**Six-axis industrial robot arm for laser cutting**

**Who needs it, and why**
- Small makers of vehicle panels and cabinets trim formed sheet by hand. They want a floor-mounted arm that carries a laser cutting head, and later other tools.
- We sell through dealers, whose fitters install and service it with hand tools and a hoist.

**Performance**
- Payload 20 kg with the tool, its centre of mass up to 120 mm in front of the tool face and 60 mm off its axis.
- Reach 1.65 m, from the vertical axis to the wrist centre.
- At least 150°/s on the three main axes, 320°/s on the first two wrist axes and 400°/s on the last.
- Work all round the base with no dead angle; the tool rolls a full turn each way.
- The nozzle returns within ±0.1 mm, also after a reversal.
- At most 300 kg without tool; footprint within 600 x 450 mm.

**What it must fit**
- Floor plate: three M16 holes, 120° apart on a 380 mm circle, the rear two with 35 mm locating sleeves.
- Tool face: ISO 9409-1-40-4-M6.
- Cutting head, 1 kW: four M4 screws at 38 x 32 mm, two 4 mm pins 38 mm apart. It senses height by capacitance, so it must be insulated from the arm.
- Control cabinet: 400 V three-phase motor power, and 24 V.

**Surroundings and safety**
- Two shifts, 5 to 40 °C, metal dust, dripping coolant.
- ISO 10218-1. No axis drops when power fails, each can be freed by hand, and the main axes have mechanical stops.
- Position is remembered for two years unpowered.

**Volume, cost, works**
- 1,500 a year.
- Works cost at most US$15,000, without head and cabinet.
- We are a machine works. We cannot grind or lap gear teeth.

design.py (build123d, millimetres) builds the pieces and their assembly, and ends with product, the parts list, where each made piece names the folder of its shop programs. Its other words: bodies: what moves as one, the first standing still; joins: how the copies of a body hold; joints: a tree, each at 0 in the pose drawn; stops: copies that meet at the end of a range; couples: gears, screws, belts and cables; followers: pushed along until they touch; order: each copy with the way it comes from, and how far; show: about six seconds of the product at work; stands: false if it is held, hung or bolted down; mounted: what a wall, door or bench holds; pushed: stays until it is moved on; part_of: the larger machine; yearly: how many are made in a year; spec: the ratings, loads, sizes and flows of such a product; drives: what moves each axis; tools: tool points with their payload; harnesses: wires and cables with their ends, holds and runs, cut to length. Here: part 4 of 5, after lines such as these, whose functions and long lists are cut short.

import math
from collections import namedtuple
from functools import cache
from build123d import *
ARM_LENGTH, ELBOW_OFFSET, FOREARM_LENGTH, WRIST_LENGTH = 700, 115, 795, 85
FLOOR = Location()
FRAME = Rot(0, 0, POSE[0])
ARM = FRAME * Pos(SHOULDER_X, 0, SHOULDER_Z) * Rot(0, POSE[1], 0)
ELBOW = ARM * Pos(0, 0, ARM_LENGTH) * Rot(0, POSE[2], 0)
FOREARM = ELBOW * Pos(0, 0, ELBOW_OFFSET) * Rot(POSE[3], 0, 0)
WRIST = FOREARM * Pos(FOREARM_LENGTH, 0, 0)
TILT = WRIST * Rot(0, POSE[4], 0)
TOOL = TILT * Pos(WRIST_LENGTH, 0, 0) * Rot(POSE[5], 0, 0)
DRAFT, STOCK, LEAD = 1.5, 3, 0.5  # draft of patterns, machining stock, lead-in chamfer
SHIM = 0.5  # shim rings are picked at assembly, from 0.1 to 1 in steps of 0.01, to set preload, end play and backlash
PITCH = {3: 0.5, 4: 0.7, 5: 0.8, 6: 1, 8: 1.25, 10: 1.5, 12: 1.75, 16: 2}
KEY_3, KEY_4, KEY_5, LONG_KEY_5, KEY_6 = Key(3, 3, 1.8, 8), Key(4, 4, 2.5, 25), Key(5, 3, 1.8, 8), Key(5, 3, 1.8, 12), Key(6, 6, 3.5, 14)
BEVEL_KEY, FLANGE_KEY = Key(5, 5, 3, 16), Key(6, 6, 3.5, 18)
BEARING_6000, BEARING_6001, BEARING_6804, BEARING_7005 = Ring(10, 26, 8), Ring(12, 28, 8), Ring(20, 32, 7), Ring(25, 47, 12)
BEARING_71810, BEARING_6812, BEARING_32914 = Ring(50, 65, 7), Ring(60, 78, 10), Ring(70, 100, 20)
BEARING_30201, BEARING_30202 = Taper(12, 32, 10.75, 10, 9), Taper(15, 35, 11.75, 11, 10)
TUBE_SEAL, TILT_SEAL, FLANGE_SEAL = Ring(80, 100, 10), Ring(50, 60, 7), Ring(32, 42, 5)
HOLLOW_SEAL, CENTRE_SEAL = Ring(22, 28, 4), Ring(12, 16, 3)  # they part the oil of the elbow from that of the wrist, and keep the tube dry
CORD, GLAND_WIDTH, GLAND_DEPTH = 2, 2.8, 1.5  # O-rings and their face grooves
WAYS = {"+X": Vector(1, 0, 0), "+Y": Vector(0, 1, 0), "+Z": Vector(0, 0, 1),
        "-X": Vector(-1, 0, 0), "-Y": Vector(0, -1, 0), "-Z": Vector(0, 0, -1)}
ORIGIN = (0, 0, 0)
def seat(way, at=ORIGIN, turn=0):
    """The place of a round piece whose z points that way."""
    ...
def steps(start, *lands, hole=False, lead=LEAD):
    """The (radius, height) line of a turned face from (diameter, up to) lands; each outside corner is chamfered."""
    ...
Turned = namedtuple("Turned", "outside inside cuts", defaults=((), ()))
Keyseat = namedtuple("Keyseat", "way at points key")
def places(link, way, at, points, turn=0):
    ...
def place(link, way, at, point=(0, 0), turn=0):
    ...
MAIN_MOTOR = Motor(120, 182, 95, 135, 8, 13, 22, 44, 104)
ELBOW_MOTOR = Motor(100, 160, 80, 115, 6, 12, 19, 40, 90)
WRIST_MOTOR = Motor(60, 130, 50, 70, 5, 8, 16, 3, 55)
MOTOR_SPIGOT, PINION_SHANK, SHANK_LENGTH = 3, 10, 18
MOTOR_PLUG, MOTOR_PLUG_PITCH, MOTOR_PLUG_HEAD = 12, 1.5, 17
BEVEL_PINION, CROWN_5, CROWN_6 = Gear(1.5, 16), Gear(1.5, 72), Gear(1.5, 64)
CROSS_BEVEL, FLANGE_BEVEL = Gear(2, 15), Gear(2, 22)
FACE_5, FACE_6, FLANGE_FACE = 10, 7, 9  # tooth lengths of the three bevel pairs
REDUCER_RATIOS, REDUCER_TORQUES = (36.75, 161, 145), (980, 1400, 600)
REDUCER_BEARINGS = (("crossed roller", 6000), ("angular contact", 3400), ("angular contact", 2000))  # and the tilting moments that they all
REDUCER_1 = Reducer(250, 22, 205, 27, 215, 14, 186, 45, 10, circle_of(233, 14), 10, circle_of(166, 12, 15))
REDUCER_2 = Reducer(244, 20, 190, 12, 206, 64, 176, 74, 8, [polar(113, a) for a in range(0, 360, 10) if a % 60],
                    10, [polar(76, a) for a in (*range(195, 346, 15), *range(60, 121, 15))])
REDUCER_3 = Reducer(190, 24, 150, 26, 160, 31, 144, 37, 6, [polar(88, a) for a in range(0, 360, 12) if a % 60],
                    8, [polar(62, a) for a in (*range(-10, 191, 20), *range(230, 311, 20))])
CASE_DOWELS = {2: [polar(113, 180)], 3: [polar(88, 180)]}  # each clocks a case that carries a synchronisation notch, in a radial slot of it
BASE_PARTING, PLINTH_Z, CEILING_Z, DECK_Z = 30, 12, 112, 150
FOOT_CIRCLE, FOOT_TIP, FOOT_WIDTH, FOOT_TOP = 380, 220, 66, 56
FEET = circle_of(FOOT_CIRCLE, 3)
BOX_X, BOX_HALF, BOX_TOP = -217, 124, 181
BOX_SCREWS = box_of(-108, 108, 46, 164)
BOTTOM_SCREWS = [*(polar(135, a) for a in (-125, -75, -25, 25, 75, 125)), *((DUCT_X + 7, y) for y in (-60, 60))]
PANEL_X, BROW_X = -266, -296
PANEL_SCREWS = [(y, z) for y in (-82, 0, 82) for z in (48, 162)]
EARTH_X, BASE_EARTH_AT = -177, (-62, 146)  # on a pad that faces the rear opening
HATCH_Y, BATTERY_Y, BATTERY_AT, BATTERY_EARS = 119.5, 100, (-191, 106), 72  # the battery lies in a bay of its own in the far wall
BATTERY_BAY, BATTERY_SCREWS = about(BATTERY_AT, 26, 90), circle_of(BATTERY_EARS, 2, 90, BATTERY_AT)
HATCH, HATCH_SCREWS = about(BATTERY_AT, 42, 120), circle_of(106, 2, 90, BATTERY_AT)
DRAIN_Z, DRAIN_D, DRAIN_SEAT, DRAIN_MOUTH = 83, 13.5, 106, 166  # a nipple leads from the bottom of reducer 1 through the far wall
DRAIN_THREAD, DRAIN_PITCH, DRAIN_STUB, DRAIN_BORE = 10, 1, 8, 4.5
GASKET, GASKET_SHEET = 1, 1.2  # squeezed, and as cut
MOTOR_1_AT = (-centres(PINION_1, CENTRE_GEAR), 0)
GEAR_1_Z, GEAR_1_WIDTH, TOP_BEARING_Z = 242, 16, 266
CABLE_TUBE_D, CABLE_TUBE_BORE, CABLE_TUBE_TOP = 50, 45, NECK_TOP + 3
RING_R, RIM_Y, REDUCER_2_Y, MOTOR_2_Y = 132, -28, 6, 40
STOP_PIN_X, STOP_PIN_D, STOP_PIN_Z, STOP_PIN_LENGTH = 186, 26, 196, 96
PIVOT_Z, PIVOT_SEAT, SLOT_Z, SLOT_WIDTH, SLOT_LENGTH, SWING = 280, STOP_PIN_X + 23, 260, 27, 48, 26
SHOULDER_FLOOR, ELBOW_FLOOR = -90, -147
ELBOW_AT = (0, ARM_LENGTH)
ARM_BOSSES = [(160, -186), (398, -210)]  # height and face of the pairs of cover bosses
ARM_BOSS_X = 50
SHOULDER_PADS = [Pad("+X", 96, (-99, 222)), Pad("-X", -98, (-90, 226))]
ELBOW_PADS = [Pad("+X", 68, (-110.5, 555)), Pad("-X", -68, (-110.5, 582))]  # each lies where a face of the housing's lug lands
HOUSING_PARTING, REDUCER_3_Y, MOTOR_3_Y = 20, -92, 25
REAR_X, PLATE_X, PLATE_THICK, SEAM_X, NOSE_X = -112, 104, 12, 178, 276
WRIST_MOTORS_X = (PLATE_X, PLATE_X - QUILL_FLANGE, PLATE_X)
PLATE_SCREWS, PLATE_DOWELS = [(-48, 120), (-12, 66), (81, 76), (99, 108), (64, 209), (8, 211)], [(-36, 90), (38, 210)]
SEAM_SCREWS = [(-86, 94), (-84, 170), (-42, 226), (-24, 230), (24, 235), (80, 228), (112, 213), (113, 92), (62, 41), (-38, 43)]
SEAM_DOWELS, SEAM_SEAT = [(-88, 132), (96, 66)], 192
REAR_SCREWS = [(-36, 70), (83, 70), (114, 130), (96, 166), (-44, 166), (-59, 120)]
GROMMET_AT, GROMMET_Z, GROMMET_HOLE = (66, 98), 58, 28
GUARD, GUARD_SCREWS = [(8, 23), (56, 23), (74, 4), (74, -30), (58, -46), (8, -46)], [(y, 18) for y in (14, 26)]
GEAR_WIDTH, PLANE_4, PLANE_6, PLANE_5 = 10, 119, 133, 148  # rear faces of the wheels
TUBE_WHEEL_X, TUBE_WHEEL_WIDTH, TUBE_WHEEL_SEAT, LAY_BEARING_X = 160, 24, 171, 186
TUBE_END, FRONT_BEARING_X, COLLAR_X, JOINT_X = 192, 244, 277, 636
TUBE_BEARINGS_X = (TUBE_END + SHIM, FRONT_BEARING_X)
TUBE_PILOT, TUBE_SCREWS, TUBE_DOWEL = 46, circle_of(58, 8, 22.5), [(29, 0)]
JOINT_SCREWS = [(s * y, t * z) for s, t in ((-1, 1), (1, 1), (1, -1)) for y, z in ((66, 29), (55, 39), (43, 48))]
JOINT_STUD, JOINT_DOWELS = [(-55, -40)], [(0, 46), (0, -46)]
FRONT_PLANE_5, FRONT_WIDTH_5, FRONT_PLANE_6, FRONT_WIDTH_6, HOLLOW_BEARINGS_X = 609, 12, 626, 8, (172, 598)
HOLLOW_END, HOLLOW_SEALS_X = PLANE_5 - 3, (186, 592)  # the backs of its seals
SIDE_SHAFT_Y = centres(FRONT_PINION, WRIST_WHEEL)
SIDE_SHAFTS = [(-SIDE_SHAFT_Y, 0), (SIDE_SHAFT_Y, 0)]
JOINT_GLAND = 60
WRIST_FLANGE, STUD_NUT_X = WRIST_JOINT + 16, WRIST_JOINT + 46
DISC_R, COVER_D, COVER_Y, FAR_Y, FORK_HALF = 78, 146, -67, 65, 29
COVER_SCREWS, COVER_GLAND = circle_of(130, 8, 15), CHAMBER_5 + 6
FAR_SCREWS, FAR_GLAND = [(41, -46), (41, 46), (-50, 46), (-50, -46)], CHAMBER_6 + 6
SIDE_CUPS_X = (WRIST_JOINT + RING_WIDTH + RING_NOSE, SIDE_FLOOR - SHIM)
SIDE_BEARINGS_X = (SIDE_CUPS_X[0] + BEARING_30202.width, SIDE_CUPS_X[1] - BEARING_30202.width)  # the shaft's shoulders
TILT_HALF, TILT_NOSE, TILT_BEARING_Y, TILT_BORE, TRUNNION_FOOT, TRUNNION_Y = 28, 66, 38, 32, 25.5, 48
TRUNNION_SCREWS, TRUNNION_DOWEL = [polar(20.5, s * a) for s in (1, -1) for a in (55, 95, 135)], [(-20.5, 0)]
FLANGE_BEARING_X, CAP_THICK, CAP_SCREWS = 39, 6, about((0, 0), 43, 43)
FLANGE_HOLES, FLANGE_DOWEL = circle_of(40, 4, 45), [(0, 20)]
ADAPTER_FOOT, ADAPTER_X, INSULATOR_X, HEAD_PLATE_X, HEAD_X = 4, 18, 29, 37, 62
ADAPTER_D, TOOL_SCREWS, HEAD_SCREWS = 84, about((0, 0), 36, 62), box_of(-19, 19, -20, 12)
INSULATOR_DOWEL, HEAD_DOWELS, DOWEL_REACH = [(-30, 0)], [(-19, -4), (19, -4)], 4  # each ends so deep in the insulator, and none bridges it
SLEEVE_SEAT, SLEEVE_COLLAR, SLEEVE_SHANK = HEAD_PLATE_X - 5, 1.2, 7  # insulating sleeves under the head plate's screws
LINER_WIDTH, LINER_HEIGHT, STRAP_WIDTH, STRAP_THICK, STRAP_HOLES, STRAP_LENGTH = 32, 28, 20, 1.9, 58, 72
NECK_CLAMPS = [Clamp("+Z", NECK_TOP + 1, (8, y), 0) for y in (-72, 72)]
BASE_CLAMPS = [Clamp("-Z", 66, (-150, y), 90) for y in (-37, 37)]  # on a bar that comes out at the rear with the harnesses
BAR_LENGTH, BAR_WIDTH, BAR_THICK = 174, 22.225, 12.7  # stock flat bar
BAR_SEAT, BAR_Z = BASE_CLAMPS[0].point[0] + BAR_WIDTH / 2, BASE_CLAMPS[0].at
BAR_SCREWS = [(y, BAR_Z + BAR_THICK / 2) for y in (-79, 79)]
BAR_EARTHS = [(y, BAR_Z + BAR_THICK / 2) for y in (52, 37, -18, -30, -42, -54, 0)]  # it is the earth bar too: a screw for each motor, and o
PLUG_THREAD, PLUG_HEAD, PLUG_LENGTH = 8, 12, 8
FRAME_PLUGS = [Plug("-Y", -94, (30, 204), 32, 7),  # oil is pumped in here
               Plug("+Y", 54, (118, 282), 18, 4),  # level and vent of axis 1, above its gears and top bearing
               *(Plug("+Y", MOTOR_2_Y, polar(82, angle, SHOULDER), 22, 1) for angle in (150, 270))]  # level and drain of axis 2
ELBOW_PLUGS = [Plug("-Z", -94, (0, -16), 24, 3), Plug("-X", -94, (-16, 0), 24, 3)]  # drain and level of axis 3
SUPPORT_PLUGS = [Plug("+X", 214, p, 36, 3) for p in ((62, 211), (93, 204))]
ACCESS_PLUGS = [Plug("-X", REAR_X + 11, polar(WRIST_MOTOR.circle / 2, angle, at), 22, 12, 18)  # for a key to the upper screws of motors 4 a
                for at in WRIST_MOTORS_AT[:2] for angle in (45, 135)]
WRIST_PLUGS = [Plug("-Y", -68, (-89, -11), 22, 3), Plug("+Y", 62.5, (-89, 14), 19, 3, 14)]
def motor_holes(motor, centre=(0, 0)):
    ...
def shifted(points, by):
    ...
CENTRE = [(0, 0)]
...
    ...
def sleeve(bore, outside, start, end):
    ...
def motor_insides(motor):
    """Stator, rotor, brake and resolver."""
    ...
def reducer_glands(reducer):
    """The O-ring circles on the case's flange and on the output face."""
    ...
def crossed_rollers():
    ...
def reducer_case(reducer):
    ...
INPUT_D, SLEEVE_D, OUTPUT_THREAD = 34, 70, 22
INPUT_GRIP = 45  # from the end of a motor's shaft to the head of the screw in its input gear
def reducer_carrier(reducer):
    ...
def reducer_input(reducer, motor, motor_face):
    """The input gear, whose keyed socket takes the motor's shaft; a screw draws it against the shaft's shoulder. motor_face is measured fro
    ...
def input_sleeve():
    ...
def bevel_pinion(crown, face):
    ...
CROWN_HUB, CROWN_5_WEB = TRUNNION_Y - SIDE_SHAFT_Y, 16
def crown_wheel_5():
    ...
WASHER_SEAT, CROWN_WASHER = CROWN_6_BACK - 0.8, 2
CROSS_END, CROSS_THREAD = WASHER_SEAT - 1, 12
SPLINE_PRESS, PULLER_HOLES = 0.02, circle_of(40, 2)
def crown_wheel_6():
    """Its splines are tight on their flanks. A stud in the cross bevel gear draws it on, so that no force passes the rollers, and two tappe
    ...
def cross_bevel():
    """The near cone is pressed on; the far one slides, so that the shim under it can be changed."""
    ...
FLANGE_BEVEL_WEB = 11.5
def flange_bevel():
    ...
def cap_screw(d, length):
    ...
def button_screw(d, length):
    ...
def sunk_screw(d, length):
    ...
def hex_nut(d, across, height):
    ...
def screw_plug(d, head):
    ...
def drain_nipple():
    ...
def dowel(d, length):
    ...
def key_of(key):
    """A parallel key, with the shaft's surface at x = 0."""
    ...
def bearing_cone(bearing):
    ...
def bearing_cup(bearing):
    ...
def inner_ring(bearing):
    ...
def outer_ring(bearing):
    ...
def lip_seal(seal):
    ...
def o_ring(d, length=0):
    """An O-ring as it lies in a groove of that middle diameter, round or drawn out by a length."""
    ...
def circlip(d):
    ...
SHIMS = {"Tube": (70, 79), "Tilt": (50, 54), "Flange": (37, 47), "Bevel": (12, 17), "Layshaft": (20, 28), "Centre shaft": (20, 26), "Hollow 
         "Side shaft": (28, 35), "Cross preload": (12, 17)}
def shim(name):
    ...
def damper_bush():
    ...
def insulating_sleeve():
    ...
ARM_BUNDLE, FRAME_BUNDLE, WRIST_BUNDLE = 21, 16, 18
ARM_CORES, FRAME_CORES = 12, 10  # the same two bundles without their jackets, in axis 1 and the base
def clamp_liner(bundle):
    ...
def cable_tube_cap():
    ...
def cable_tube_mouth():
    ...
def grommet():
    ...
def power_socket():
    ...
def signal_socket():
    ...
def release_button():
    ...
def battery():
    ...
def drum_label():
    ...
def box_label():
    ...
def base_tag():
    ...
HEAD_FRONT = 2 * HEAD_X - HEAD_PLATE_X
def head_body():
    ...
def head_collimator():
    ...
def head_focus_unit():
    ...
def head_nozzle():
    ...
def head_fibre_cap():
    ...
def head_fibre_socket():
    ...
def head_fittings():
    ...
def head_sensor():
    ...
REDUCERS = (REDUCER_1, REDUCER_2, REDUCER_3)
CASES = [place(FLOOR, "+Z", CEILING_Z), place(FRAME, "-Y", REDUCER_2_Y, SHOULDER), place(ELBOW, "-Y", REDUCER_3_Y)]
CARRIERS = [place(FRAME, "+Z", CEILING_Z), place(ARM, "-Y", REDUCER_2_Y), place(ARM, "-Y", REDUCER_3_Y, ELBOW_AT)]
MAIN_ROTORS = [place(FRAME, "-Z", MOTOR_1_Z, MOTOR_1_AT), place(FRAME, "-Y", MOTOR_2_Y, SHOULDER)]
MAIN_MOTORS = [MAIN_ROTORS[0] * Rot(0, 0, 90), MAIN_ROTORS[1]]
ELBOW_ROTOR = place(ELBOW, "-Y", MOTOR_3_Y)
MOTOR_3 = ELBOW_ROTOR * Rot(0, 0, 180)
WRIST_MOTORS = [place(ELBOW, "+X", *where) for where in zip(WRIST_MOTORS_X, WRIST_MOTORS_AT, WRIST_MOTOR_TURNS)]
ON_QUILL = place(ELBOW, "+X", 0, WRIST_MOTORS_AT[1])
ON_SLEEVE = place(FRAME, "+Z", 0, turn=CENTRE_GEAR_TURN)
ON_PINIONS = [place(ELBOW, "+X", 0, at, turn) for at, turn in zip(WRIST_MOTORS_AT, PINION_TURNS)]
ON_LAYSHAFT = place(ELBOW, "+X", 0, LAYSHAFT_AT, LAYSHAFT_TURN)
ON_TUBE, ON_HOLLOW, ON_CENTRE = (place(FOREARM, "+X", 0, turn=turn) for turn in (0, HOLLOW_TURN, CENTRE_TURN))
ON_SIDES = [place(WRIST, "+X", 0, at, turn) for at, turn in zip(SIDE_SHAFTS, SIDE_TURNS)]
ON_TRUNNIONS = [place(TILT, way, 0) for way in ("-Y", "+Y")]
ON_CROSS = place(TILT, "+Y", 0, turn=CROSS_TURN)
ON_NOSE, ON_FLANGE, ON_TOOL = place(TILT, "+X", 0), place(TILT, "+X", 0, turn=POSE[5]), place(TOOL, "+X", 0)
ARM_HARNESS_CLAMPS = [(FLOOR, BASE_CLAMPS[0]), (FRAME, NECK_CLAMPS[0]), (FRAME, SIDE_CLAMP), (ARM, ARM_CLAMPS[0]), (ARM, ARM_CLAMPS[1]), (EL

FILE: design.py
FRAME_HARNESS_CLAMPS = [(FLOOR, BASE_CLAMPS[1]), (FRAME, NECK_CLAMPS[1])]
CLAMPS = [place(link, *clamp) for link, clamp in ARM_HARNESS_CLAMPS + FRAME_HARNESS_CLAMPS]
PLUGS = [*(place(link, *plug[:3]) for link, plugs in ((FRAME, FRAME_PLUGS), (ELBOW, ELBOW_PLUGS), (WRIST, WRIST_PLUGS)) for plug in plugs),
         place(FLOOR, "+Y", DRAIN_MOUTH, (0, DRAIN_Z))]
SQUEEZED = Pos(0, 0, (GASKET - GASKET_SHEET) / 2)
SUNK = GLAND_DEPTH - CORD / 2  # an O-ring's middle, below its face
DAMPERS = [place(ARM, *pad) for pad in SHOULDER_PADS + ELBOW_PADS]
EARTHS = [place(FLOOR, "+X", PANEL_BACK, EARTH_AT), place(FLOOR, "-X", EARTH_X, BASE_EARTH_AT), *places(FLOOR, "-X", BAR_SEAT - BAR_WIDTH, BAR_EARTHS)]
COVER_Z, FAR_COVER_Y = PLINTH_Z - GASKET - SHEET, FAR_Y + SHEET


def up(z):
    return Pos(0, 0, z)


def keys_on(shaft, piece, key):
    return [shaft * Pos(cut.at, 0, z) for cut in piece.cuts if isinstance(cut, Keyseat) and cut.key == key for _, z in cut.points]


if __name__ == "__main__":
    main_stator, main_rotor, main_brake, main_resolver = motor_insides(MAIN_MOTOR)
    elbow_stator, elbow_rotor, elbow_brake, elbow_resolver = motor_insides(ELBOW_MOTOR)
    wrist_stator, wrist_rotor, wrist_brake, wrist_resolver = motor_insides(WRIST_MOTOR)
    wrist_motor, side_shaft, trunnion, strap = motor_housing(WRIST_MOTOR), make_side_shaft(), make_trunnion(), make_cable_strap()
    shoulder_damper, elbow_damper, bush, button, plug = make_shoulder_damper(), make_elbow_damper(), damper_bush(), release_button(), screw_plug(PLUG_THREAD, PLUG_HEAD)
    wide_liner, narrow_liner, cover_screw = clamp_liner(ARM_BUNDLE), clamp_liner(FRAME_BUNDLE), sunk_screw(4, 12)
    standoff, foot_washer, preload_ring, motor_plug = sleeve(3, STANDOFF_D, 0, STANDOFF), sleeve(17, 30, 0, 3), make_preload_ring(), screw_plug(MOTOR_PLUG, MOTOR_PLUG_HEAD)
    earth_washer, button_nut, screw_sleeve = sleeve(4.3, 8, 0, EARTH_WASHER), hex_nut(BUTTON_D, 14, BUTTON_NUT), insulating_sleeve()
    foot_screw = cap_screw(16, FOOT_TOP + 3)  # its end, which lies in the floor plate, is left off
    assembly = Compound(children=[
        FLOOR * make_base(),  # Base-1
        *[p * foot_washer for p in places(FLOOR, "+Z", FOOT_TOP, FEET)],  # Foot washer
        *[p * foot_screw for p in places(FLOOR, "+Z", FOOT_TOP + 3, FEET)],  # Foot screw
        up(PLINTH_Z - GASKET) * SQUEEZED * make_bottom_gasket(),  # Bottom gasket-1
        up(COVER_Z) * make_bottom_cover(),  # Bottom cover-1
        *[p * button_screw(5, 12) for p in places(FLOOR, "-Z", COVER_Z, BOTTOM_SCREWS)],  # Bottom screw
        place(FLOOR, "+Y", BATTERY_Y, BATTERY_AT, 90) * battery(),  # Battery-1
        *[p * button_screw(4, 8) for p in places(FLOOR, "+Y", BATTERY_Y + 2, BATTERY_SCREWS)],  # Battery screw
        place(FLOOR, "-Y", HATCH_Y + GASKET) * SQUEEZED * make_battery_gasket(),  # Battery gasket-1
        place(FLOOR, "-Y", HATCH_Y + GASKET + SHEET) * make_battery_cover(),  # Battery cover-1
        *[p * button_screw(4, 10) for p in places(FLOOR, "+Y", HATCH_Y + GASKET + SHEET, HATCH_SCREWS)],  # Battery cover screw
        place(FLOOR, "+Y", DRAIN_SEAT, (0, DRAIN_Z)) * drain_nipple(),  # Drain nipple-1
        FLOOR * make_clamp_bar(),  # Clamp bar-1
        *[p * cap_screw(6, 30) for p in places(FLOOR, "-X", BAR_SEAT - BAR_WIDTH, BAR_SCREWS)],  # Clamp bar screw
        place(FLOOR, "+X", BOX_FACE) * SQUEEZED * make_box_gasket(),  # Box gasket-1
        FLOOR * make_connector_box(),  # Connector box-1
        *[p * cap_screw(6, 60) for p in places(FLOOR, "-X", PANEL_X, BOX_SCREWS)],  # Box screw
        place(FLOOR, "+X", PANEL_BACK) * SQUEEZED * make_panel_gasket(),  # Panel gasket-1
        place(FLOOR, "+X", PANEL_FACE) * make_connector_panel(),  # Connector panel-1
        *[p * button_screw(4, 12) for p in places(FLOOR, "-X", PANEL_FACE, PANEL_SCREWS)],  # Panel screw
        place(FLOOR, "-X", PANEL_FACE, POWER_AT) * power_socket(),  # Power socket-1
        *[p * button_screw(4, 8) for p in places(FLOOR, "-X", PANEL_FACE - 4, POWER_SCREWS)],  # Power socket screw
        place(FLOOR, "-X", PANEL_FACE, SIGNAL_AT) * signal_socket(),  # Signal socket-1
        *[p * button_screw(3, 8) for p in places(FLOOR, "-X", PANEL_FACE - 3, SIGNAL_SCREWS)],  # Signal socket screw
        *[p * earth_washer for p in EARTHS],  # Earth washer
        *[p * up(EARTH_WASHER) * button_screw(4, 6) for p in EARTHS],  # Earth screw
        *[p * button for p in places(FLOOR, "-X", PANEL_FACE, BUTTONS)],  # Brake release button
        *[p * button_nut for p in places(FLOOR, "+X", PANEL_BACK, BUTTONS, 30)],  # Button nut
        place(FLOOR, "+X", PANEL_FACE - BUTTON_GUARD_THICK) * make_button_guard(),  # Button guard-1
        *[p * cap_screw(4, 14) for p in places(FLOOR, "-X", PANEL_FACE - BUTTON_GUARD_THICK, BUTTON_GUARD_SCREWS)],  # Button guard screw
        *[p * standoff for p in places(FLOOR, "+X", PANEL_FACE, STANDOFFS)],  # Standoff
        place(FLOOR, "+X", BOARD_X, BRAKE_BOARD_AT) * make_brake_board(),  # Brake board-1
        place(FLOOR, "+X", BOARD_X, MEASURE_BOARD_AT) * make_measurement_board(),  # Measurement board-1
        *[p * button_screw(3, 8) for p in places(FLOOR, "+X", BOARD_X + BOARD_THICK, STANDOFFS)],  # Board screw
        Rot(0, 0, -107) * drum_label(),  # Drum label-1
        Pos(0, -BOX_HALF, BASE_PARTING) * Rot(-1, 0, 0) * seat("-Y", (-188, 0, 62)) * box_label(),  # Rating label-1
        Pos(-188, 83, BOX_TOP) * base_tag(),  # Base tag-1

        CASES[0] * reducer_case(REDUCER_1),  # Reducer 1 case-1
        CARRIERS[0] * reducer_carrier(REDUCER_1),  # Reducer 1 carrier-1
        CARRIERS[0] * crossed_rollers(),  # Reducer 1 rollers-1
        ON_SLEEVE * input_sleeve(),  # Reducer 1 input-1
        CASES[0] * up(-SUNK) * o_ring(reducer_glands(REDUCER_1)[0]),  # Case 1 O-ring-1
        CARRIERS[0] * up(REDUCER_1.output - SUNK) * o_ring(reducer_glands(REDUCER_1)[1]),  # Carrier 1 O-ring-1
        *[p * cap_screw(10, 45) for p in places(CASES[0], "-Z", -REDUCER_1.flange, REDUCER_1.case_holes)],  # Case 1 screw
        *[p * cap_screw(10, 100) for p in places(FRAME, "-Z", CABLE_TUBE_Z, REDUCER_1.out_holes)],  # Carrier 1 screw
        ON_SLEEVE * up(GEAR_1_Z) * make_centre_gear(),  # Centre gear-1
        ON_SLEEVE * Pos(65 / 2, 0, GEAR_1_Z + GEAR_1_WIDTH / 2) * key_of(KEY_6),  # Centre gear key-1
        ON_SLEEVE * up(GEAR_1_Z + GEAR_1_WIDTH) * circlip(65),  # Centre gear circlip-1
        FRAME * up(TOP_BEARING_Z) * inner_ring(BEARING_6812),  # Top bearing inner ring-1
        FRAME * up(TOP_BEARING_Z) * outer_ring(BEARING_6812),  # Top bearing outer ring-1
        FRAME * make_frame(),  # Frame-1
        FRAME * make_cable_tube(),  # Cable tube-1
        FRAME * up(TUBE_RING_Z) * o_ring(TUBE_RING_D + CORD),  # Cable tube O-ring-1
        FRAME * up(CABLE_TUBE_Z) * cable_tube_mouth(),  # Cable tube mouth-1
        FRAME * up(CABLE_TUBE_TOP) * cable_tube_cap(),  # Cable tube cap-1
        place(FRAME, "+Z", STOP_PIN_Z, (STOP_PIN_X, 0)) * make_stop_pin(),  # Stop pin-1
        place(FRAME, "+X", PIVOT_SEAT, (0, PIVOT_Z)) * cap_screw(10, 50),  # Stop pin screw-1
        MAIN_MOTORS[0] * motor_housing(MAIN_MOTOR),  # Motor 1 housing-1
        MAIN_MOTORS[1] * motor_housing(MAIN_MOTOR, ribbed=True),  # Motor 2 housing-1
        *[p * main_stator for p in MAIN_MOTORS],  # Main motor stator
        *[p * main_rotor for p in MAIN_ROTORS],  # Main motor rotor
        *[p * main_brake for p in MAIN_MOTORS],  # Main motor brake
        *[p * main_resolver for p in MAIN_MOTORS],  # Main motor resolver
        *[p * up(-SUNK) * o_ring(MAIN_MOTOR.gland) for p in MAIN_MOTORS],  # Main motor O-ring
        *[p * cap_screw(8, 25) for m in MAIN_MOTORS for p in places(m, "-Z", -MAIN_MOTOR.flange, motor_holes(MAIN_MOTOR))],  # Main motor screw
        place(FRAME, "+Z", GEAR_1_Z - 1, MOTOR_1_AT) * make_pinion_1(),  # Pinion 1-1
        MAIN_ROTORS[0] * up(MAIN_MOTOR.reach) * sleeve(8.4, 24, 0, 2),  # Pinion washer-1
        MAIN_ROTORS[0] * up(MAIN_MOTOR.reach + 2) * cap_screw(8, 16),  # Pinion screw-1

        CASES[1] * reducer_case(REDUCER_2),  # Reducer 2 case-1
        CARRIERS[1] * reducer_carrier(REDUCER_2),  # Reducer 2 carrier-1
        CASES[1] * reducer_input(REDUCER_2, MAIN_MOTOR, REDUCER_2_Y - MOTOR_2_Y),  # Reducer 2 input-1
        CASES[1] * up(SUNK) * o_ring(reducer_glands(REDUCER_2)[0]),  # Case 2 O-ring-1
        CARRIERS[1] * up(REDUCER_2.output - SUNK) * o_ring(reducer_glands(REDUCER_2)[1]),  # Carrier 2 O-ring-1

        *[p * cap_screw(8, 35) for p in places(CASES[1], "+Z", REDUCER_2.flange, REDUCER_2.case_holes)],  # Case 2 screw
        *[p * cap_screw(10, 40) for p in places(ARM, "-Y", SHOULDER_FLOOR, REDUCER_2.out_holes)],  # Carrier 2 screw
        ARM * make_lower_arm(),  # Lower arm-1
        *[p * shoulder_damper for p in DAMPERS[:2]],  # Shoulder damper
        *[p * elbow_damper for p in DAMPERS[2:]],  # Elbow damper
        *[p * bush for p in DAMPERS],  # Damper bush
        *[p * up(DAMPER_SEAT + 1) * button_screw(5, 12) for p in DAMPERS],  # Damper screw
        *[p * cap_screw(6, 8) for z, face in ARM_BOSSES for p in places(ARM, "-Y", face, [(-ARM_BOSS_X, z), (ARM_BOSS_X, z)])],  # Boss screw

        CASES[2] * reducer_case(REDUCER_3),  # Reducer 3 case-1
        CARRIERS[2] * reducer_carrier(REDUCER_3),  # Reducer 3 carrier-1
        CASES[2] * reducer_input(REDUCER_3, ELBOW_MOTOR, REDUCER_3_Y - MOTOR_3_Y),  # Reducer 3 input-1
        CASES[2] * up(SUNK) * o_ring(reducer_glands(REDUCER_3)[0]),  # Case 3 O-ring-1
        CARRIERS[2] * up(REDUCER_3.output - SUNK) * o_ring(reducer_glands(REDUCER_3)[1]),  # Carrier 3 O-ring-1
        *[p * cap_screw(6, 40) for p in places(CASES[2], "+Z", REDUCER_3.flange, REDUCER_3.case_holes)],  # Case 3 screw
        *[p * dowel(6, 16) for axis, points in CASE_DOWELS.items() for p in places(CASES[axis - 1], "+Z", -8, points)],  # Case dowel
        *[p * cap_screw(8, 35) for p in places(ARM, "-Y", ELBOW_FLOOR, shifted(REDUCER_3.out_holes, ELBOW_AT))],  # Carrier 3 screw
        ELBOW * make_elbow_housing(),  # Elbow housing-1
        MOTOR_3 * motor_housing(ELBOW_MOTOR),  # Elbow motor housing-1
        MOTOR_3 * elbow_stator,  # Elbow motor stator-1
        ELBOW_ROTOR * elbow_rotor,  # Elbow motor rotor-1
        MOTOR_3 * elbow_brake,  # Elbow motor brake-1
        MOTOR_3 * elbow_resolver,  # Elbow motor resolver-1
        MOTOR_3 * up(-SUNK) * o_ring(ELBOW_MOTOR.gland),  # Elbow motor O-ring-1
        *[p * cap_screw(6, 25) for p in places(MOTOR_3, "-Z", -ELBOW_MOTOR.flange, motor_holes(ELBOW_MOTOR))],  # Elbow motor screw
        *[p * up(motor.reach + INPUT_GRIP) * cap_screw(8, 60) for p, motor in ((MAIN_ROTORS[1], MAIN_MOTOR), (ELBOW_ROTOR, ELBOW_MOTOR))],  # Input gear screw
        place(ELBOW, "-Z", GROMMET_Z, GROMMET_AT) * grommet(),  # Grommet-1
        place(ELBOW, "+X", REAR_FACE) * SQUEEZED * make_rear_gasket(),  # Rear gasket-1
        ELBOW * make_rear_cover(),  # Rear cover-1
        *[p * cap_screw(5, 14) for p in places(ELBOW, "-X", REAR_RIM, REAR_SCREWS)],  # Rear cover screw
        *[place(ELBOW, *where[:3]) * plug for where in ACCESS_PLUGS],  # Access plug
        place(ELBOW, "+X", SEAM_X) * make_cable_guard(),  # Cable guard-1
        *[p * button_screw(4, 8) for p in places(ELBOW, "+X", SEAM_X + SHEET, GUARD_SCREWS)],  # Guard screw

        ELBOW * make_motor_plate(),  # Motor plate-1
        *[p * cap_screw(5, 16) for p in places(ELBOW, "+X", PLATE_X + 6.5, PLATE_SCREWS)],  # Plate screw
        *[p * dowel(6, 16) for p in places(ELBOW, "+X", PLATE_X - 8, PLATE_DOWELS)],  # Plate dowel
        *[p * wrist_motor for p in WRIST_MOTORS],  # Wrist motor housing
        *[p * wrist_stator for p in WRIST_MOTORS],  # Wrist motor stator
        *[p * up(x) * wrist_rotor for p, x in zip(ON_PINIONS, WRIST_MOTORS_X)],  # Wrist motor rotor
        *[p * wrist_brake for p in WRIST_MOTORS],  # Wrist motor brake
        *[p * wrist_resolver for p in WRIST_MOTORS],  # Wrist motor resolver
        *[p * up(-SUNK) * o_ring(WRIST_MOTOR.gland) for p in WRIST_MOTORS],  # Wrist motor O-ring
        *[place(m, "-Z", -WRIST_MOTOR.length) * motor_plug for m in WRIST_MOTORS],  # Wrist motor plug
        ON_QUILL * make_pinion_quill(),  # Pinion quill-1
        ON_QUILL * up(PLATE_X + SUNK) * o_ring(WRIST_MOTOR.gland),  # Quill O-ring-1
        ON_PINIONS[1] * up(QUILL_BEARING_X) * inner_ring(BEARING_6001),  # Quill bearing inner ring-1
        ON_PINIONS[1] * up(QUILL_BEARING_X) * outer_ring(BEARING_6001),  # Quill bearing outer ring-1
        *[p * cap_screw(5, 20) for p in places(WRIST_MOTORS[1], "-Z", -WRIST_MOTOR.flange, motor_holes(WRIST_MOTOR))],  # Quill screw
        *[p * cap_screw(5, 14) for m in WRIST_MOTORS[::2] for p in places(m, "-Z", -WRIST_MOTOR.flange, motor_holes(WRIST_MOTOR))],  # Wrist motor screw
        ON_PINIONS[0] * make_pinion_4(),  # Pinion 4-1
        ON_PINIONS[1] * make_pinion_5(),  # Pinion 5-1
        ON_PINIONS[2] * make_pinion_6(),  # Pinion 6-1
        *[p * Pos(PINION_SHANK / 2, 0, x + SHANK_KEY_Z) * key_of(KEY_3) for p, x in zip(ON_PINIONS, WRIST_MOTORS_X)],  # Pinion key
        ON_LAYSHAFT * make_layshaft(),  # Layshaft-1
        ON_LAYSHAFT * up(PLANE_4) * make_wheel_4(),  # Wheel 4-1
        *[p * key_of(KEY_5) for p in keys_on(ON_LAYSHAFT, WHEELS["layshaft"].blank, KEY_5)],  # Layshaft key
        ON_LAYSHAFT * up(PLANE_4 - CIRCLIPS[14].thick) * circlip(14),  # Layshaft circlip-1
        *[ON_LAYSHAFT * up(x) * inner_ring(BEARING_6001) for x in LAY_BEARINGS_X],  # Layshaft bearing inner ring
        *[ON_LAYSHAFT * up(x) * outer_ring(BEARING_6001) for x in LAY_BEARINGS_X],  # Layshaft bearing outer ring
        ON_LAYSHAFT * up(LAY_BEARING_X + BEARING_6001.width) * shim("Layshaft"),  # Layshaft shim-1
        ELBOW * make_forearm_support(),  # Forearm support-1
        *[place(ELBOW, *where[:3]) * plug for where in SUPPORT_PLUGS],  # Gear case oil plug
        *[p * cap_screw(8, 30) for p in places(ELBOW, "+X", SEAM_SEAT, SEAM_SCREWS)],  # Support screw
        *[p * dowel(6, 16) for p in places(ELBOW, "+X", SEAM_X - 8, SEAM_DOWELS)],  # Support dowel
        *[ON_TUBE * up(x) * inner_ring(BEARING_32914) for x in TUBE_BEARINGS_X],  # Tube bearing inner ring
        *[ON_TUBE * up(x) * outer_ring(BEARING_32914) for x in TUBE_BEARINGS_X],  # Tube bearing outer ring
        place(FOREARM, "-X", NOSE_X - LEAD) * lip_seal(TUBE_SEAL),  # Tube seal-1
        ON_TUBE * make_forearm_tube(),  # Forearm tube-1
        ON_TUBE * up(TUBE_END) * shim("Tube"),  # Tube shim-1
        ON_TUBE * make_tube_wheel(),  # Tube wheel-1
        *[p * cap_screw(6, 35) for p in places(ON_TUBE, "-Z", TUBE_WHEEL_SEAT, TUBE_SCREWS)],  # Tube wheel screw
        *[p * dowel(6, 16) for p in places(ON_TUBE, "+Z", TUBE_END - 8, TUBE_DOWEL)],  # Tube wheel dowel
        ON_HOLLOW * make_hollow_shaft(),  # Hollow shaft-1
        ON_HOLLOW * up(PLANE_5) * make_wheel_5(),  # Wheel 5-1
        ON_HOLLOW * up(FRONT_PLANE_5) * make_front_pinion_5(),  # Front pinion 5-1
        *[p * key_of(LONG_KEY_5) for p in keys_on(ON_HOLLOW, HOLLOW_SHAFT, LONG_KEY_5)],  # Hollow shaft key
        *[ON_HOLLOW * up(x) * circlip(20) for x in (PLANE_5 - CIRCLIPS[20].thick, FRONT_PLANE_5 + FRONT_WIDTH_5)],  # Hollow shaft circlip
        *[ON_HOLLOW * up(x) * inner_ring(BEARING_6804) for x in HOLLOW_BEARINGS_X],  # Hollow shaft bearing inner ring
        *[ON_HOLLOW * up(x) * outer_ring(BEARING_6804) for x in HOLLOW_BEARINGS_X],  # Hollow shaft bearing outer ring
        ON_HOLLOW * up(HOLLOW_BEARINGS_X[1] - SHIM) * shim("Hollow shaft"),  # Hollow shaft shim-1
        *[place(FOREARM, way, x) * lip_seal(HOLLOW_SEAL) for way, x in zip(("-X", "+X"), HOLLOW_SEALS_X)],  # Hollow shaft seal
        place(ON_HOLLOW, "-Z", HOLLOW_END + CENTRE_SEAL.width) * lip_seal(CENTRE_SEAL),  # Centre shaft seal-1
        ON_CENTRE * make_centre_shaft(),  # Centre shaft-1
        ON_CENTRE * up(PLANE_6) * make_wheel_6(),  # Wheel 6-1
        ON_CENTRE * up(FRONT_PLANE_6) * make_front_pinion_6(),  # Front pinion 6-1
        *[p * key_of(KEY_3) for p in keys_on(ON_CENTRE, CENTRE_SHAFT, KEY_3)],  # Centre shaft key
        *[ON_CENTRE * up(x) * inner_ring(BEARING_6000) for x in CENTRE_BEARINGS_X],  # Centre shaft bearing inner ring
        *[ON_CENTRE * up(x) * outer_ring(BEARING_6000) for x in CENTRE_BEARINGS_X],  # Centre shaft bearing outer ring
        ON_CENTRE * up(CENTRE_BEARINGS_X[1] + BEARING_6000.width) * shim("Centre shaft"),  # Centre shaft shim-1

        WRIST * make_wrist_housing(),  # Wrist housing-1
        ON_TUBE * up(JOINT_X - SUNK) * o_ring(JOINT_GLAND, 2 * SIDE_SHAFT_Y),  # Wrist O-ring-1
        *[p * dowel(6, 16) for p in places(FOREARM, "+X", JOINT_X - 8, JOINT_DOWELS)],  # Wrist dowel
        *[p * cap_screw(6, 30) for p in places(WRIST, "+X", WRIST_FLANGE, JOINT_SCREWS)],  # Wrist screw
        *[p * turned(Turned(steps(-65, (6, 0)))) for p in places(WRIST, "+X", STUD_NUT_X + 7, JOINT_STUD)],  # Wrist stud
        *[p * hex_nut(6, 10, 5.2) for p in places(WRIST, "+X", STUD_NUT_X, JOINT_STUD, 30)],  # Wrist nut
        *[p * side_shaft for p in ON_SIDES],  # Side shaft
        ON_SIDES[0] * up(FRONT_PLANE_5 - FOREARM_LENGTH) * make_wrist_wheel_5(),  # Wrist wheel 5-1
        ON_SIDES[1] * up(FRONT_PLANE_6 - FOREARM_LENGTH) * make_wrist_wheel_6(),  # Wrist wheel 6-1
        *[p * Pos(BEARING_30202.bore / 2, 0, -BEVEL_KEY_AT) * key_of(BEVEL_KEY) for p in ON_SIDES],  # Bevel pinion key
        *[p * key_of(KEY_4) for shaft in ON_SIDES for p in keys_on(shaft, SIDE_SHAFT, KEY_4)],  # Wrist wheel key
        *[p * up(SIDE_WHEEL_X - CIRCLIPS[12].thick) * circlip(12) for p in ON_SIDES],  # Side shaft circlip
        *[place(p, "-Z", SIDE_BEARINGS_X[0]) * bearing_cone(BEARING_30202) for p in ON_SIDES],  # Side shaft bearing inner ring
        *[place(p, "-Z", SIDE_BEARINGS_X[0]) * bearing_cup(BEARING_30202) for p in ON_SIDES],  # Side shaft bearing outer ring
        *[place(p, "+Z", SIDE_BEARINGS_X[1]) * bearing_cone(BEARING_30202) for p in ON_SIDES],  # Bevel pinion bearing inner ring
        *[place(p, "+Z", SIDE_BEARINGS_X[1]) * bearing_cup(BEARING_30202) for p in ON_SIDES],  # Bevel pinion bearing outer ring
        *[p * up(SIDE_CUPS_X[1]) * shim("Side shaft") for p in ON_SIDES],  # Side shaft shim
        *[p * preload_ring for p in places(WRIST, "+X", 0, SIDE_SHAFTS)],  # Preload ring
        ON_SIDES[0] * Rot(180, 0, 0) * bevel_pinion(CROWN_5, FACE_5),  # Bevel pinion 5-1
        ON_SIDES[1] * Rot(180, 0, 0) * bevel_pinion(CROWN_6, FACE_6),  # Bevel pinion 6-1
        ON_TRUNNIONS[0] * up(SIDE_SHAFT_Y) * crown_wheel_5(),  # Crown wheel 5-1
        ON_CROSS * up(SIDE_SHAFT_Y) * crown_wheel_6(),  # Crown wheel 6-1
        place(WRIST, "-Y", COVER_Y) * make_wrist_cover(),  # Wrist cover-1
        place(WRIST, "-Y", COVER_Y + SUNK) * o_ring(COVER_GLAND),  # Wrist cover O-ring-1
        *[p * cover_screw for p in places(WRIST, "-Y", COVER_Y - COVER_RIM + 0.1, COVER_SCREWS)],  # Wrist cover screw
        place(WRIST, "+Y", FAR_Y - SUNK) * o_ring(FAR_GLAND),  # Far cover O-ring-1
        place(WRIST, "+Y", FAR_Y) * make_far_cover(),  # Far cover-1
        *[p * button_screw(4, 10) for p in places(WRIST, "+Y", FAR_COVER_Y, FAR_SCREWS)],  # Far cover screw
        TILT * make_tilt_body(),  # Tilt body-1
        *[p * trunnion for p in ON_TRUNNIONS],  # Trunnion
        *[p * up(TILT_BEARING_Y) * inner_ring(BEARING_71810) for p in ON_TRUNNIONS],  # Tilt bearing inner ring
        *[p * up(TILT_BEARING_Y) * outer_ring(BEARING_71810) for p in ON_TRUNNIONS],  # Tilt bearing outer ring
        *[p * up(TILT_BEARING_Y + BEARING_71810.width) * shim("Tilt") for p in ON_TRUNNIONS],  # Tilt shim
        *[p * up(FORK_HALF + 1) * lip_seal(TILT_SEAL) for p in ON_TRUNNIONS],  # Tilt seal
        *[p * cap_screw(5, 40) for p in places(ON_TRUNNIONS[0], "+Z", SIDE_SHAFT_Y + CROWN_5_WEB, TRUNNION_SCREWS)],  # Crown wheel screw
        *[p * dowel(5, 40) for p in places(ON_TRUNNIONS[0], "+Z", TRUNNION_FOOT - 8, TRUNNION_DOWEL)],  # Crown wheel dowel
        *[p * cap_screw(5, 30) for p in places(ON_TRUNNIONS[1], "+Z", TRUNNION_Y, TRUNNION_SCREWS)],  # Trunnion screw
        *[p * dowel(5, 20) for p in places(ON_TRUNNIONS[1], "+Z", TRUNNION_FOOT - 8, TRUNNION_DOWEL)],  # Trunnion dowel
        ON_CROSS * make_cross_spacer(),  # Cross spacer-1
        ON_CROSS * cross_bevel(),  # Cross bevel gear-1
        ON_CROSS * up(WASHER_SEAT) * sleeve(5.3, 15, 0, CROWN_WASHER),  # Crown washer-1
        ON_CROSS * up(WASHER_SEAT + CROWN_WASHER) * button_screw(5, 12),  # Cross shaft screw-1
        *[ON_CROSS * up(y) * shim("Bevel") for y in (CROSS_BEARINGS_Y[0] - SHIM, CROSS_BEARINGS_Y[1])],  # Bevel shim
        ON_CROSS * up(SPACER_Y[1]) * shim("Cross preload"),  # Cross preload shim-1
        *[place(ON_CROSS, way, y) * bearing_cone(BEARING_30201) for way, y in zip(("+Z", "-Z"), CROSS_BEARINGS_Y)],  # Cross shaft bearing inner ring
        *[place(ON_CROSS, way, y) * bearing_cup(BEARING_30201) for way, y in zip(("+Z", "-Z"), CROSS_BEARINGS_Y)],  # Cross shaft bearing outer ring
        ON_FLANGE * make_tool_flange(),  # Tool flange-1
        ON_FLANGE * flange_bevel(),  # Flange bevel gear-1
        *[p * key_of(FLANGE_KEY) for p in keys_on(ON_FLANGE, TOOL_FLANGE, FLANGE_KEY)],  # Flange key
        place(ON_FLANGE, "-Z", FLANGE_BEVEL_WEB) * cap_screw(6, 20),  # Flange screw-1
        *[ON_NOSE * up(x) * inner_ring(BEARING_7005) for x in FLANGE_BEARINGS_X],  # Flange bearing inner ring
        *[ON_NOSE * up(x) * outer_ring(BEARING_7005) for x in FLANGE_BEARINGS_X],  # Flange bearing outer ring
        *[ON_NOSE * up(x) * shim("Flange") for x in (FLANGE_SHOULDER, FLANGE_BEARING_X - SHIM)],  # Flange shim
        ON_NOSE * make_bearing_cap(),  # Bearing cap-1
        place(TILT, "-X", TILT_NOSE + CAP_THICK) * lip_seal(FLANGE_SEAL),  # Flange seal-1
        *[p * cap_screw(4, 12) for p in places(TILT, "+X", TILT_NOSE + CAP_THICK, CAP_SCREWS)],  # Bearing cap screw

        ON_TOOL * make_adapter(),  # Adapter-1
        *[p * cap_screw(6, 14) for p in places(TOOL, "+X", ADAPTER_FOOT, FLANGE_HOLES)],  # Adapter screw
        *[p * dowel(6, 18) for p in places(TOOL, "+X", -7, FLANGE_DOWEL)],  # Adapter dowel
        ON_TOOL * make_insulator(),  # Insulator-1
        ON_TOOL * make_head_plate(),  # Head plate-1
        *[p * dowel(4, 10) for p in places(TOOL, "+X", ADAPTER_DISC, INSULATOR_DOWEL)],  # Insulator dowel
        *[p * dowel(4, 16) for p in places(TOOL, "+X", INSULATOR_X - DOWEL_REACH, HEAD_DOWELS)],  # Head dowel
        *[p * screw_sleeve for p in places(TOOL, "+X", SLEEVE_SEAT, TOOL_SCREWS)],  # Insulating sleeve
        *[p * button_screw(5, 25) for p in places(TOOL, "+X", SLEEVE_SEAT + SLEEVE_COLLAR, TOOL_SCREWS)],  # Head plate screw
        TOOL * head_body(),  # Cutting head-1
        TOOL * head_collimator(),  # Collimator-1
        TOOL * head_focus_unit(),  # Focus unit-1
        TOOL * head_nozzle(),  # Nozzle-1
        TOOL * head_fibre_socket(),  # Fibre socket-1
        TOOL * head_fibre_cap(),  # Fibre cap-1
        TOOL * head_fittings(),  # Coolant fittings-1
        TOOL * head_sensor(),  # Height sensor-1
        *[p * cap_screw(4, 50) for p in places(TOOL, "+X", HEAD_FRONT - 6, HEAD_SCREWS)],  # Head screw

        *[p * strap for p in CLAMPS],  # Cable strap
        CLAMPS[0] * clamp_liner(ARM_CORES),  # Wide screen liner-1
        *[p * wide_liner for p in CLAMPS[1:-2]],  # Wide clamp liner
        CLAMPS[-2] * clamp_liner(FRAME_CORES),  # Narrow screen liner-1
        CLAMPS[-1] * narrow_liner,  # Narrow clamp liner-1
        *[p * Pos(s * STRAP_HOLES / 2, 0, STRAP_THICK) * cap_screw(5, 10) for p in CLAMPS for s in (-1, 1)],  # Strap screw
        *[p * plug for p in PLUGS],  # Oil plug
    ])


# ================================================================ pieces
ORANGE, BLACK = "#d9692a paint", "#1c1d20 paint"
IRON, CAST_ALUMINIUM, ALUMINIUM = "ductile iron", "aluminium A356", "aluminium 6061-T6"
PINION_STEEL, TEMPERED_STEEL, SHEET_STEEL = "case-hardening steel 16MnCr5", "alloy steel 42CrMo4", "steel DC01"
HEAD_UNIT = "fibre laser cutting head 1 kW with capacitive height sensor"


def made(material, finish, *names):
    return {name: {"folder": name.lower().replace(" ", "_"), "material": material, "finish": finish} for name in names}


def bought(what, grams, finish="steel", material="steel", **more):
    return {"bought": what, "grams": grams, "finish": finish, "material": material, **more}


def standard(norm, sizes, **more):
    return {name: {"bought": f"{norm} {size}", **more} for name, size in sizes.items()}


def tapped(d, points, start, end):
    return [{"male": False, "d": d, "pitch": PITCH[d], "from": [*p, start], "to": [*p, end]} for p in points]


def threaded(male, d, pitch, start, end):
    return [{"male": male, "d": d, "pitch": pitch, "from": [0, 0, start], "to": [0, 0, end]}]


def motor_pieces(name, rating, grams, housings, finish, lid=(), **rotor):
    what = f"AC servo motor {rating} with FKM shaft seal for an oil bath, 24 V holding brake, resolver and thermistor"
    return {**{housing: bought(what, grams[0], finish, "aluminium", threads=list(lid)) for housing in housings}, f"{name} stator": bought(what, grams[1], "copper"),
            f"{name} rotor": bought(what, grams[2], **rotor), f"{name} brake": bought(what, grams[3]), f"{name} resolver": bought(what, grams[4])}


def reducer_pieces(axis, kind, grams):
    reducer, torque, (bearings, moment) = REDUCERS[axis - 1], REDUCER_TORQUES[axis - 1], REDUCER_BEARINGS[axis - 1]
    what = (f"{kind} cycloidal reducer, {REDUCER_RATIOS[axis - 1]}:1, {torque} Nm rated and {2.5 * torque:.0f} peak, "
            f"with lip seal and {bearings} main bearings for a tilting moment of {moment} Nm")
    threads = tapped(reducer.out_screw, reducer.out_holes, reducer.output, reducer.output - OUTPUT_THREAD) if axis > 1 else []
    port = [{"male": False, "d": DRAIN_THREAD, "pitch": DRAIN_PITCH, "from": [0, DRAIN_SEAT, DRAIN_Z - CEILING_Z], "to": [0, DRAIN_SEAT - DRAIN_STUB - 1, DRAIN_Z - CEILING_Z]}] if axis == 1 else []
    return {f"Reducer {axis} case": bought(what, grams[0], ORANGE, threads=port), f"Reducer {axis} carrier": bought(what, grams[1], "blackened steel", threads=threads),
            **{f"Reducer {axis} {part}": bought(what, mass) for part, mass in zip(("input", "rollers"), grams[2:])},
            **standard("ORING", {f"{part} {axis} O-ring": f"{d - CORD:.0f}x{CORD}" for part, d in zip(("Case", "Carrier"), reducer_glands(reducer))})}


def bearing_pieces(name, what, grams=0):
    return {f"{name} bearing {ring} ring": bought(what, round(grams * share)) if grams else {"bought": what} for ring, share in (("inner", 0.4), ("outer", 0.6))}


def bevel_piece(gear, mate, grams, **more):
    return bought(f"case-hardened spiral bevel gear, module {gear.module}, {gear.teeth} teeth, lapped with its mate of {mate.teeth}", grams, **more)


def seal_piece(seal, grams):
    return bought("radial shaft seal {} x {} x {} FKM".format(*seal), grams, "black rubber", "rubber FKM")


def clip_piece(what, grams):
    return bought(f"circlip {what}", grams, "blackened steel", "spring steel", flexible=True)


PIECES = {
    **made(IRON, ORANGE, "Base", "Frame", "Lower arm", "Forearm tube", "Wrist housing", "Tilt body"),

    **made(CAST_ALUMINIUM, ORANGE, "Elbow housing", "Forearm support", "Rear cover", "Wrist cover"),
    **made(CAST_ALUMINIUM, BLACK, "Connector box"),
    **made(ALUMINIUM, ORANGE, "Adapter"),
    **made(ALUMINIUM, "aluminium", "Motor plate", "Head plate", "Clamp bar"),
    **{name.replace("_", " ").capitalize(): {"folder": name, "material": TEMPERED_STEEL if wheel.blank.inside else PINION_STEEL, "finish": "steel"} for name, wheel in WHEELS.items()},
    **made(TEMPERED_STEEL, "steel", "Hollow shaft", "Centre shaft", "Side shaft", "Cross spacer", "Trunnion"),
    **made(TEMPERED_STEEL, ORANGE, "Tool flange", "Bearing cap"),
    **made(TEMPERED_STEEL, "zinc steel", "Stop pin"),
    **made("mild steel S235", "steel", "Cable tube"),
    **made(SHEET_STEEL, ORANGE, "Far cover", "Cable strap"),
    **made(SHEET_STEEL, BLACK, "Connector panel", "Bottom cover"),
    **made("phenolic laminate", "black plastic", "Insulator"),
    **made("rubber NBR", "black rubber", "Shoulder damper", "Elbow damper", "Box gasket", "Panel gasket", "Rear gasket"),
    **made("FR4", "green plastic", "Brake board", "Measurement board"),
    **made(ALUMINIUM, "aluminium", "Pinion quill"),
    **made(SHEET_STEEL, ORANGE, "Battery cover", "Cable guard"),
    **made("rubber NBR", "black rubber", "Battery gasket", "Bottom gasket"),
    **made(TEMPERED_STEEL, "steel", "Preload ring"),
    **made(ALUMINIUM, "aluminium", "Button guard"),
    **motor_pieces("Main motor", "400 V 3 kW 10 Nm 7.5 A", (3200, 3900, 2300, 1200, 200), ("Motor 1 housing", "Motor 2 housing"), ORANGE,
                   threads=tapped(8, CENTRE, MAIN_MOTOR.reach, MAIN_MOTOR.reach - 19)),
    **motor_pieces("Elbow motor", "400 V 1.3 kW 4.2 Nm 3.2 A", (2000, 2400, 1400, 800, 150), ["Elbow motor housing"], ORANGE,
                   threads=tapped(8, CENTRE, ELBOW_MOTOR.reach, ELBOW_MOTOR.reach - 19)),
    **motor_pieces("Wrist motor", "400 V 400 W 1.3 Nm 1.2 A", (550, 650, 400, 250, 80), ["Wrist motor housing"], BLACK,
                   lid=threaded(False, MOTOR_PLUG, MOTOR_PLUG_PITCH, -WRIST_MOTOR.length, motor_plan(WRIST_MOTOR)[5] - 3)),
    **reducer_pieces(1, "hollow", (4500, 12800, 1800, 400)),
    **reducer_pieces(2, "solid", (6400, 12700, 400)),
    **reducer_pieces(3, "solid", (2500, 6100, 700)),
    **bearing_pieces("Top", "deep groove ball bearing 6812, 60 x 78 x 10", 105),
    **bearing_pieces("Tube", "taper roller bearing 32914, 70 x 100 x 20", 490),
    **bearing_pieces("Tilt", "angular contact ball bearing 71810, 50 x 65 x 7", 52),
    **bearing_pieces("Flange", "angular contact ball bearing 7005, 25 x 47 x 12", 78),
    **bearing_pieces("Layshaft", "deep groove ball bearing 6001 C3, 12 x 28 x 8", 22), **bearing_pieces("Quill", "deep groove ball bearing 6001 C3, 12 x 28 x 8", 22),
    **bearing_pieces("Centre shaft", "deep groove ball bearing 6000 C3, 10 x 26 x 8", 19), **bearing_pieces("Hollow shaft", "BEARING 6804"),
    **bearing_pieces("Side shaft", "taper roller bearing 30202, 15 x 35 x 11.75", 55), **bearing_pieces("Bevel pinion", "taper roller bearing 30202, 15 x 35 x 11.75", 55),
    **bearing_pieces("Cross shaft", "taper roller bearing 30201, 12 x 32 x 10.75", 44),
    "Bevel pinion 5": bevel_piece(BEVEL_PINION, CROWN_5, 80), "Crown wheel 5": bevel_piece(CROWN_5, BEVEL_PINION, 540),
    "Bevel pinion 6": bevel_piece(BEVEL_PINION, CROWN_6, 85),
    "Crown wheel 6": bevel_piece(CROWN_6, BEVEL_PINION, 340, threads=tapped(5, PULLER_HOLES, CROWN_6_BACK - SIDE_SHAFT_Y, 12)),
    "Cross bevel gear": bevel_piece(CROSS_BEVEL, FLANGE_BEVEL, 65, threads=tapped(5, CENTRE, CROSS_END, CROSS_END - CROSS_THREAD)),
    "Flange bevel gear": bevel_piece(FLANGE_BEVEL, CROSS_BEVEL, 180),
    "Tube seal": seal_piece(TUBE_SEAL, 38), "Tilt seal": seal_piece(TILT_SEAL, 9), "Flange seal": seal_piece(FLANGE_SEAL, 4),
    "Hollow shaft seal": seal_piece(HOLLOW_SEAL, 2), "Centre shaft seal": seal_piece(CENTRE_SEAL, 0.6),
    **standard("ORING", {f"{name} O-ring": f"{d - CORD}x{CORD}" for name, d in (
        ("Main motor", MAIN_MOTOR.gland), ("Elbow motor", ELBOW_MOTOR.gland), ("Wrist motor", WRIST_MOTOR.gland), ("Wrist cover", COVER_GLAND),
        ("Far cover", FAR_GLAND), ("Quill", WRIST_MOTOR.gland), ("Cable tube", round(TUBE_RING_D + CORD)))}),
    "Wrist O-ring": bought("O-ring 111 x 2 NBR", 1.4, "black rubber", "rubber NBR"),
    **standard("ISO4762", {
        "Box screw": "M6x60", "Clamp bar screw": "M6x30", "Case 1 screw": "M10x45", "Carrier 1 screw": "M10x100", "Stop pin screw": "M10x50", "Pinion screw": "M8x16",
        "Plate screw": "M5x16", "Wrist motor screw": "M5x14", "Tube wheel screw": "M6x35", "Crown wheel screw": "M5x40", "Trunnion screw": "M5x30", "Input gear screw": "M8x60",
        "Flange screw": "M6x20", "Adapter screw": "M6x14", "Head screw": "M4x50", "Quill screw": "M5x20", "Boss screw": "M6x8", "Button guard screw": "M4x14"}, finish="blackened steel"),
    **standard("ISO4762", {  # painted with the arm
        "Main motor screw": "M8x25", "Case 2 screw": "M8x35", "Carrier 2 screw": "M10x40", "Case 3 screw": "M6x40", "Carrier 3 screw": "M8x35", "Elbow motor screw": "M6x25",
        "Rear cover screw": "M5x14", "Support screw": "M8x30", "Wrist screw": "M6x30", "Bearing cap screw": "M4x12", "Strap screw": "M5x10"}, finish=ORANGE),
    **standard("ISO7380", {"Damper screw": "M5x12"}, finish="zinc steel"),
    **standard("ISO7380", {"Head plate screw": "M5x25", "Cross shaft screw": "M5x12"}, finish="blackened steel"),
    **standard("ISO7380", {"Bottom screw": "M5x12", "Battery screw": "M4x8", "Panel screw": "M4x12", "Power socket screw": "M4x8", "Signal socket screw": "M3x8",
                           "Earth screw": "M4x6", "Board screw": "M3x8", "Far cover screw": "M4x10", "Battery cover screw": "M4x10", "Guard screw": "M4x8"}),
    **standard("ISO10642", {"Wrist cover screw": "M4x12"}, finish=ORANGE),
    **standard("ISO2338", {"Plate dowel": "6x16", "Support dowel": "6x16", "Tube wheel dowel": "6x16", "Wrist dowel": "6x16", "Crown wheel dowel": "5x40",
                           "Trunnion dowel": "5x20", "Adapter dowel": "6x18", "Case dowel": "6x16", "Insulator dowel": "4x10", "Head dowel": "4x16"}),
    "Wrist stud": {"bought": "ROD M6x65"}, "Wrist nut": {"bought": "ISO4032 M6", "finish": ORANGE},
    "Foot screw": bought("socket head anchor screw M16, drawn down to the floor", 165, "blackened steel", hosted=True,
                         threads=threaded(True, 16, PITCH[16], -36, -FOOT_TOP - 3)),
    "Foot washer": {"bought": "ISO7089 M16", "finish": "blackened steel"}, "Standoff": {"bought": f"STANDOFF M3x{STANDOFF}"}, "Pinion washer": bought("washer DIN 9021 8.4", 6),
    **{f"{name} key": bought(f"parallel key DIN 6885 {key.width} x {key.height} x {key.length}", grams) for name, key, grams in (
        ("Centre gear", KEY_6, 4), ("Pinion", KEY_3, 0.5), ("Layshaft", KEY_5, 0.8), ("Hollow shaft", LONG_KEY_5, 1.3), ("Centre shaft", KEY_3, 0.5),
        ("Wrist wheel", KEY_4, 3), ("Bevel pinion", BEVEL_KEY, 3), ("Flange", FLANGE_KEY, 5))},
    "Centre gear circlip": clip_piece("DIN 471 65", 18), "Layshaft circlip": clip_piece("DIN 471 14", 0.7), "Hollow shaft circlip": clip_piece("DIN 471 20", 1.3),
    "Side shaft circlip": clip_piece("DIN 471 12", 0.5),
    **{name: bought("socket screw plug M8 with collar and sealing ring", 5, finish, threads=threaded(True, PLUG_THREAD, PITCH[PLUG_THREAD], 0, -PLUG_LENGTH))
       for name, finish in (("Oil plug", "blackened steel"), ("Gear case oil plug", ORANGE), ("Access plug", ORANGE))},
    "Wrist motor plug": bought(f"socket screw plug M{MOTOR_PLUG} x {MOTOR_PLUG_PITCH} with collar and sealing ring", 11, "zinc steel",
                               threads=threaded(True, MOTOR_PLUG, MOTOR_PLUG_PITCH, 0, -PLUG_LENGTH)),
    **{f"{name} shim": bought(f"steel shim ring {bore} x {outside} x {SHIM}", round((outside ** 2 - bore ** 2) * SHIM / 160, 1)) for name, (bore, outside) in SHIMS.items()},
    "Drain nipple": bought(f"hexagon extension nipple M{DRAIN_THREAD} x {DRAIN_PITCH} to M{PLUG_THREAD}, {DRAIN_MOUTH - DRAIN_SEAT} long, with sealing ring", 70, "zinc steel", threads=[
        *threaded(True, DRAIN_THREAD, DRAIN_PITCH, 0, -DRAIN_STUB), *tapped(PLUG_THREAD, CENTRE, DRAIN_MOUTH - DRAIN_SEAT, DRAIN_MOUTH - DRAIN_SEAT - 10)]),
    "Crown washer": bought("hardened heavy washer DIN 7349 5.3", 2.4),
    "Insulating sleeve": bought("glass-epoxy insulating sleeve with collar for M5", 0.3, "green plastic", "FR4"),
    "Damper bush": bought(f"flanged steel spacer for M5, {BUSH_D} x {DAMPER_SEAT + 1}", 1, "zinc steel"),
    "Earth washer": bought("serrated lock washer DIN 6798 4.3", 0.2, "zinc steel"),
    "Wide clamp liner": bought(f"slit rubber cable clamp insert {ARM_BUNDLE} mm", 13, "black rubber", "rubber EPDM"),
    "Narrow clamp liner": bought(f"slit rubber cable clamp insert {FRAME_BUNDLE} mm", 16, "black rubber", "rubber EPDM"),
    **{f"{name} screen liner": bought(f"slit rubber screen clamp insert {bundle} mm, sheathed in tinned copper mesh", grams, "zinc steel", "rubber EPDM")
       for name, bundle, grams in (("Wide", ARM_CORES, 20), ("Narrow", FRAME_CORES, 21))},
    "Grommet": bought(f"slit rubber cable grommet {GROMMET_HOLE} mm", 9, "black rubber", "rubber EPDM"),
    "Cable tube cap": bought(f"slit rubber sealing insert {CABLE_TUBE_BORE} mm, for {ARM_BUNDLE} and {FRAME_BUNDLE} mm", 10, "black rubber", "rubber EPDM"),
    "Cable tube mouth": bought(f"push-in bell-mouth bush for conduit of {CABLE_TUBE_BORE} mm bore", 12, "black plastic", "PA6"),
    "Power socket": bought("heavy-duty panel socket size 10B, 6 poles of 40 A, 12 poles of 10 A and earth, 400 V", 210, "aluminium", "aluminium"),
    "Signal socket": bought("round panel socket, 8 poles, 60 V 10 A", 35, "nickel", "brass"),
    "Brake release button": bought("sealed push button 12 mm with panel seal, normally open, 24 V 3 A", 5, "black plastic", "PA6",
                                   threads=threaded(True, BUTTON_D, BUTTON_THREAD, -1, -STANDOFF)),
    "Button nut": bought(f"panel nut M{BUTTON_D} x {BUTTON_THREAD}", 1.2, "nickel", "brass", threads=threaded(False, BUTTON_D, BUTTON_THREAD, 0, BUTTON_NUT)),
    "Battery": bought("cased lithium battery pack 3.6 V 2.6 Ah with socket and protection", 32, "black plastic", "ABS"),
    "Base tag": bought("self-adhesive anodised tag 36 x 26", 5, BLACK, "aluminium"),
    "Drum label": bought("self-adhesive polyester label 100 x 56", 2, "#d5d3c8 plastic", "PET"),
    "Rating label": bought("self-adhesive polyester label 48 x 68", 1, "#d5d3c8 plastic", "PET"),
    **{name: bought(HEAD_UNIT, grams, finish, "aluminium") for name, grams, finish in (
        ("Cutting head", 520, "#7f9bb3 paint"), ("Collimator", 600, "#8fa3b5 paint"), ("Focus unit", 300, "#7f9bb3 paint"), ("Nozzle", 180, "steel"),
        ("Fibre socket", 170, "aluminium"), ("Fibre cap", 20, "#c9c3a5 plastic"), ("Coolant fittings", 15, "nickel"), ("Height sensor", 15, "black plastic"))}}


# ================================================================ order of assembly; each step also enters its copies in their bodies
# Screws in the drives, stops and clamps get thread locker, which is not listed as a join
# Motor plate, forearm support, trunnions, bearing cap, tube wheel, drain nipple, cable tube and its cap go on with liquid flange sealant, which is not drawn
BODIES, JOINS = {"base": []}, []


def point(link, at=ORIGIN):
    return list((link * Pos(at)).position)


def heading(link, way):
    return list((Vector(point(link, WAYS.get(way, way))) - link.position).normalized())


def many(name, count, first=1):
    return [f"{name}-{first + k}" for k in range(count)]


def coming(link, way, travel):
    return {"from": heading(link, way), "travel": travel}


def by_way_of(link, *moves):
    return {"path": [list(Vector(point(link, move)) - link.position) for move in moves]}


def put(body, copies, move=None, **joined):
    """One step; press=copy or glue=copy names what the copies are joined to."""
    copies = [copies] if isinstance(copies, str) else copies
    BODIES.setdefault(body, []).extend(copies)
    JOINS.extend([copy, other, how] for how, other in joined.items() if other for copy in copies)
    return {"put": copies, **(move or {})}


def together(parts, move=None):
    return {"put": [copy for step in parts for copy in step["put"]], **(move or {})}


def group(name, move, *group_steps):
    return [{"group": name, "steps": list(group_steps)}, {"put": ["@" + name], **move}]


def put_bearing(name, k, inner, outer, move):
    """inner and outer: the body of each ring, and the copy that it is pressed on or into; None for a ring that slides home."""
    return together([put(body, f"{name} bearing {ring} ring-{k}", press=on) for ring, (body, on) in (("inner", inner), ("outer", outer))], move)
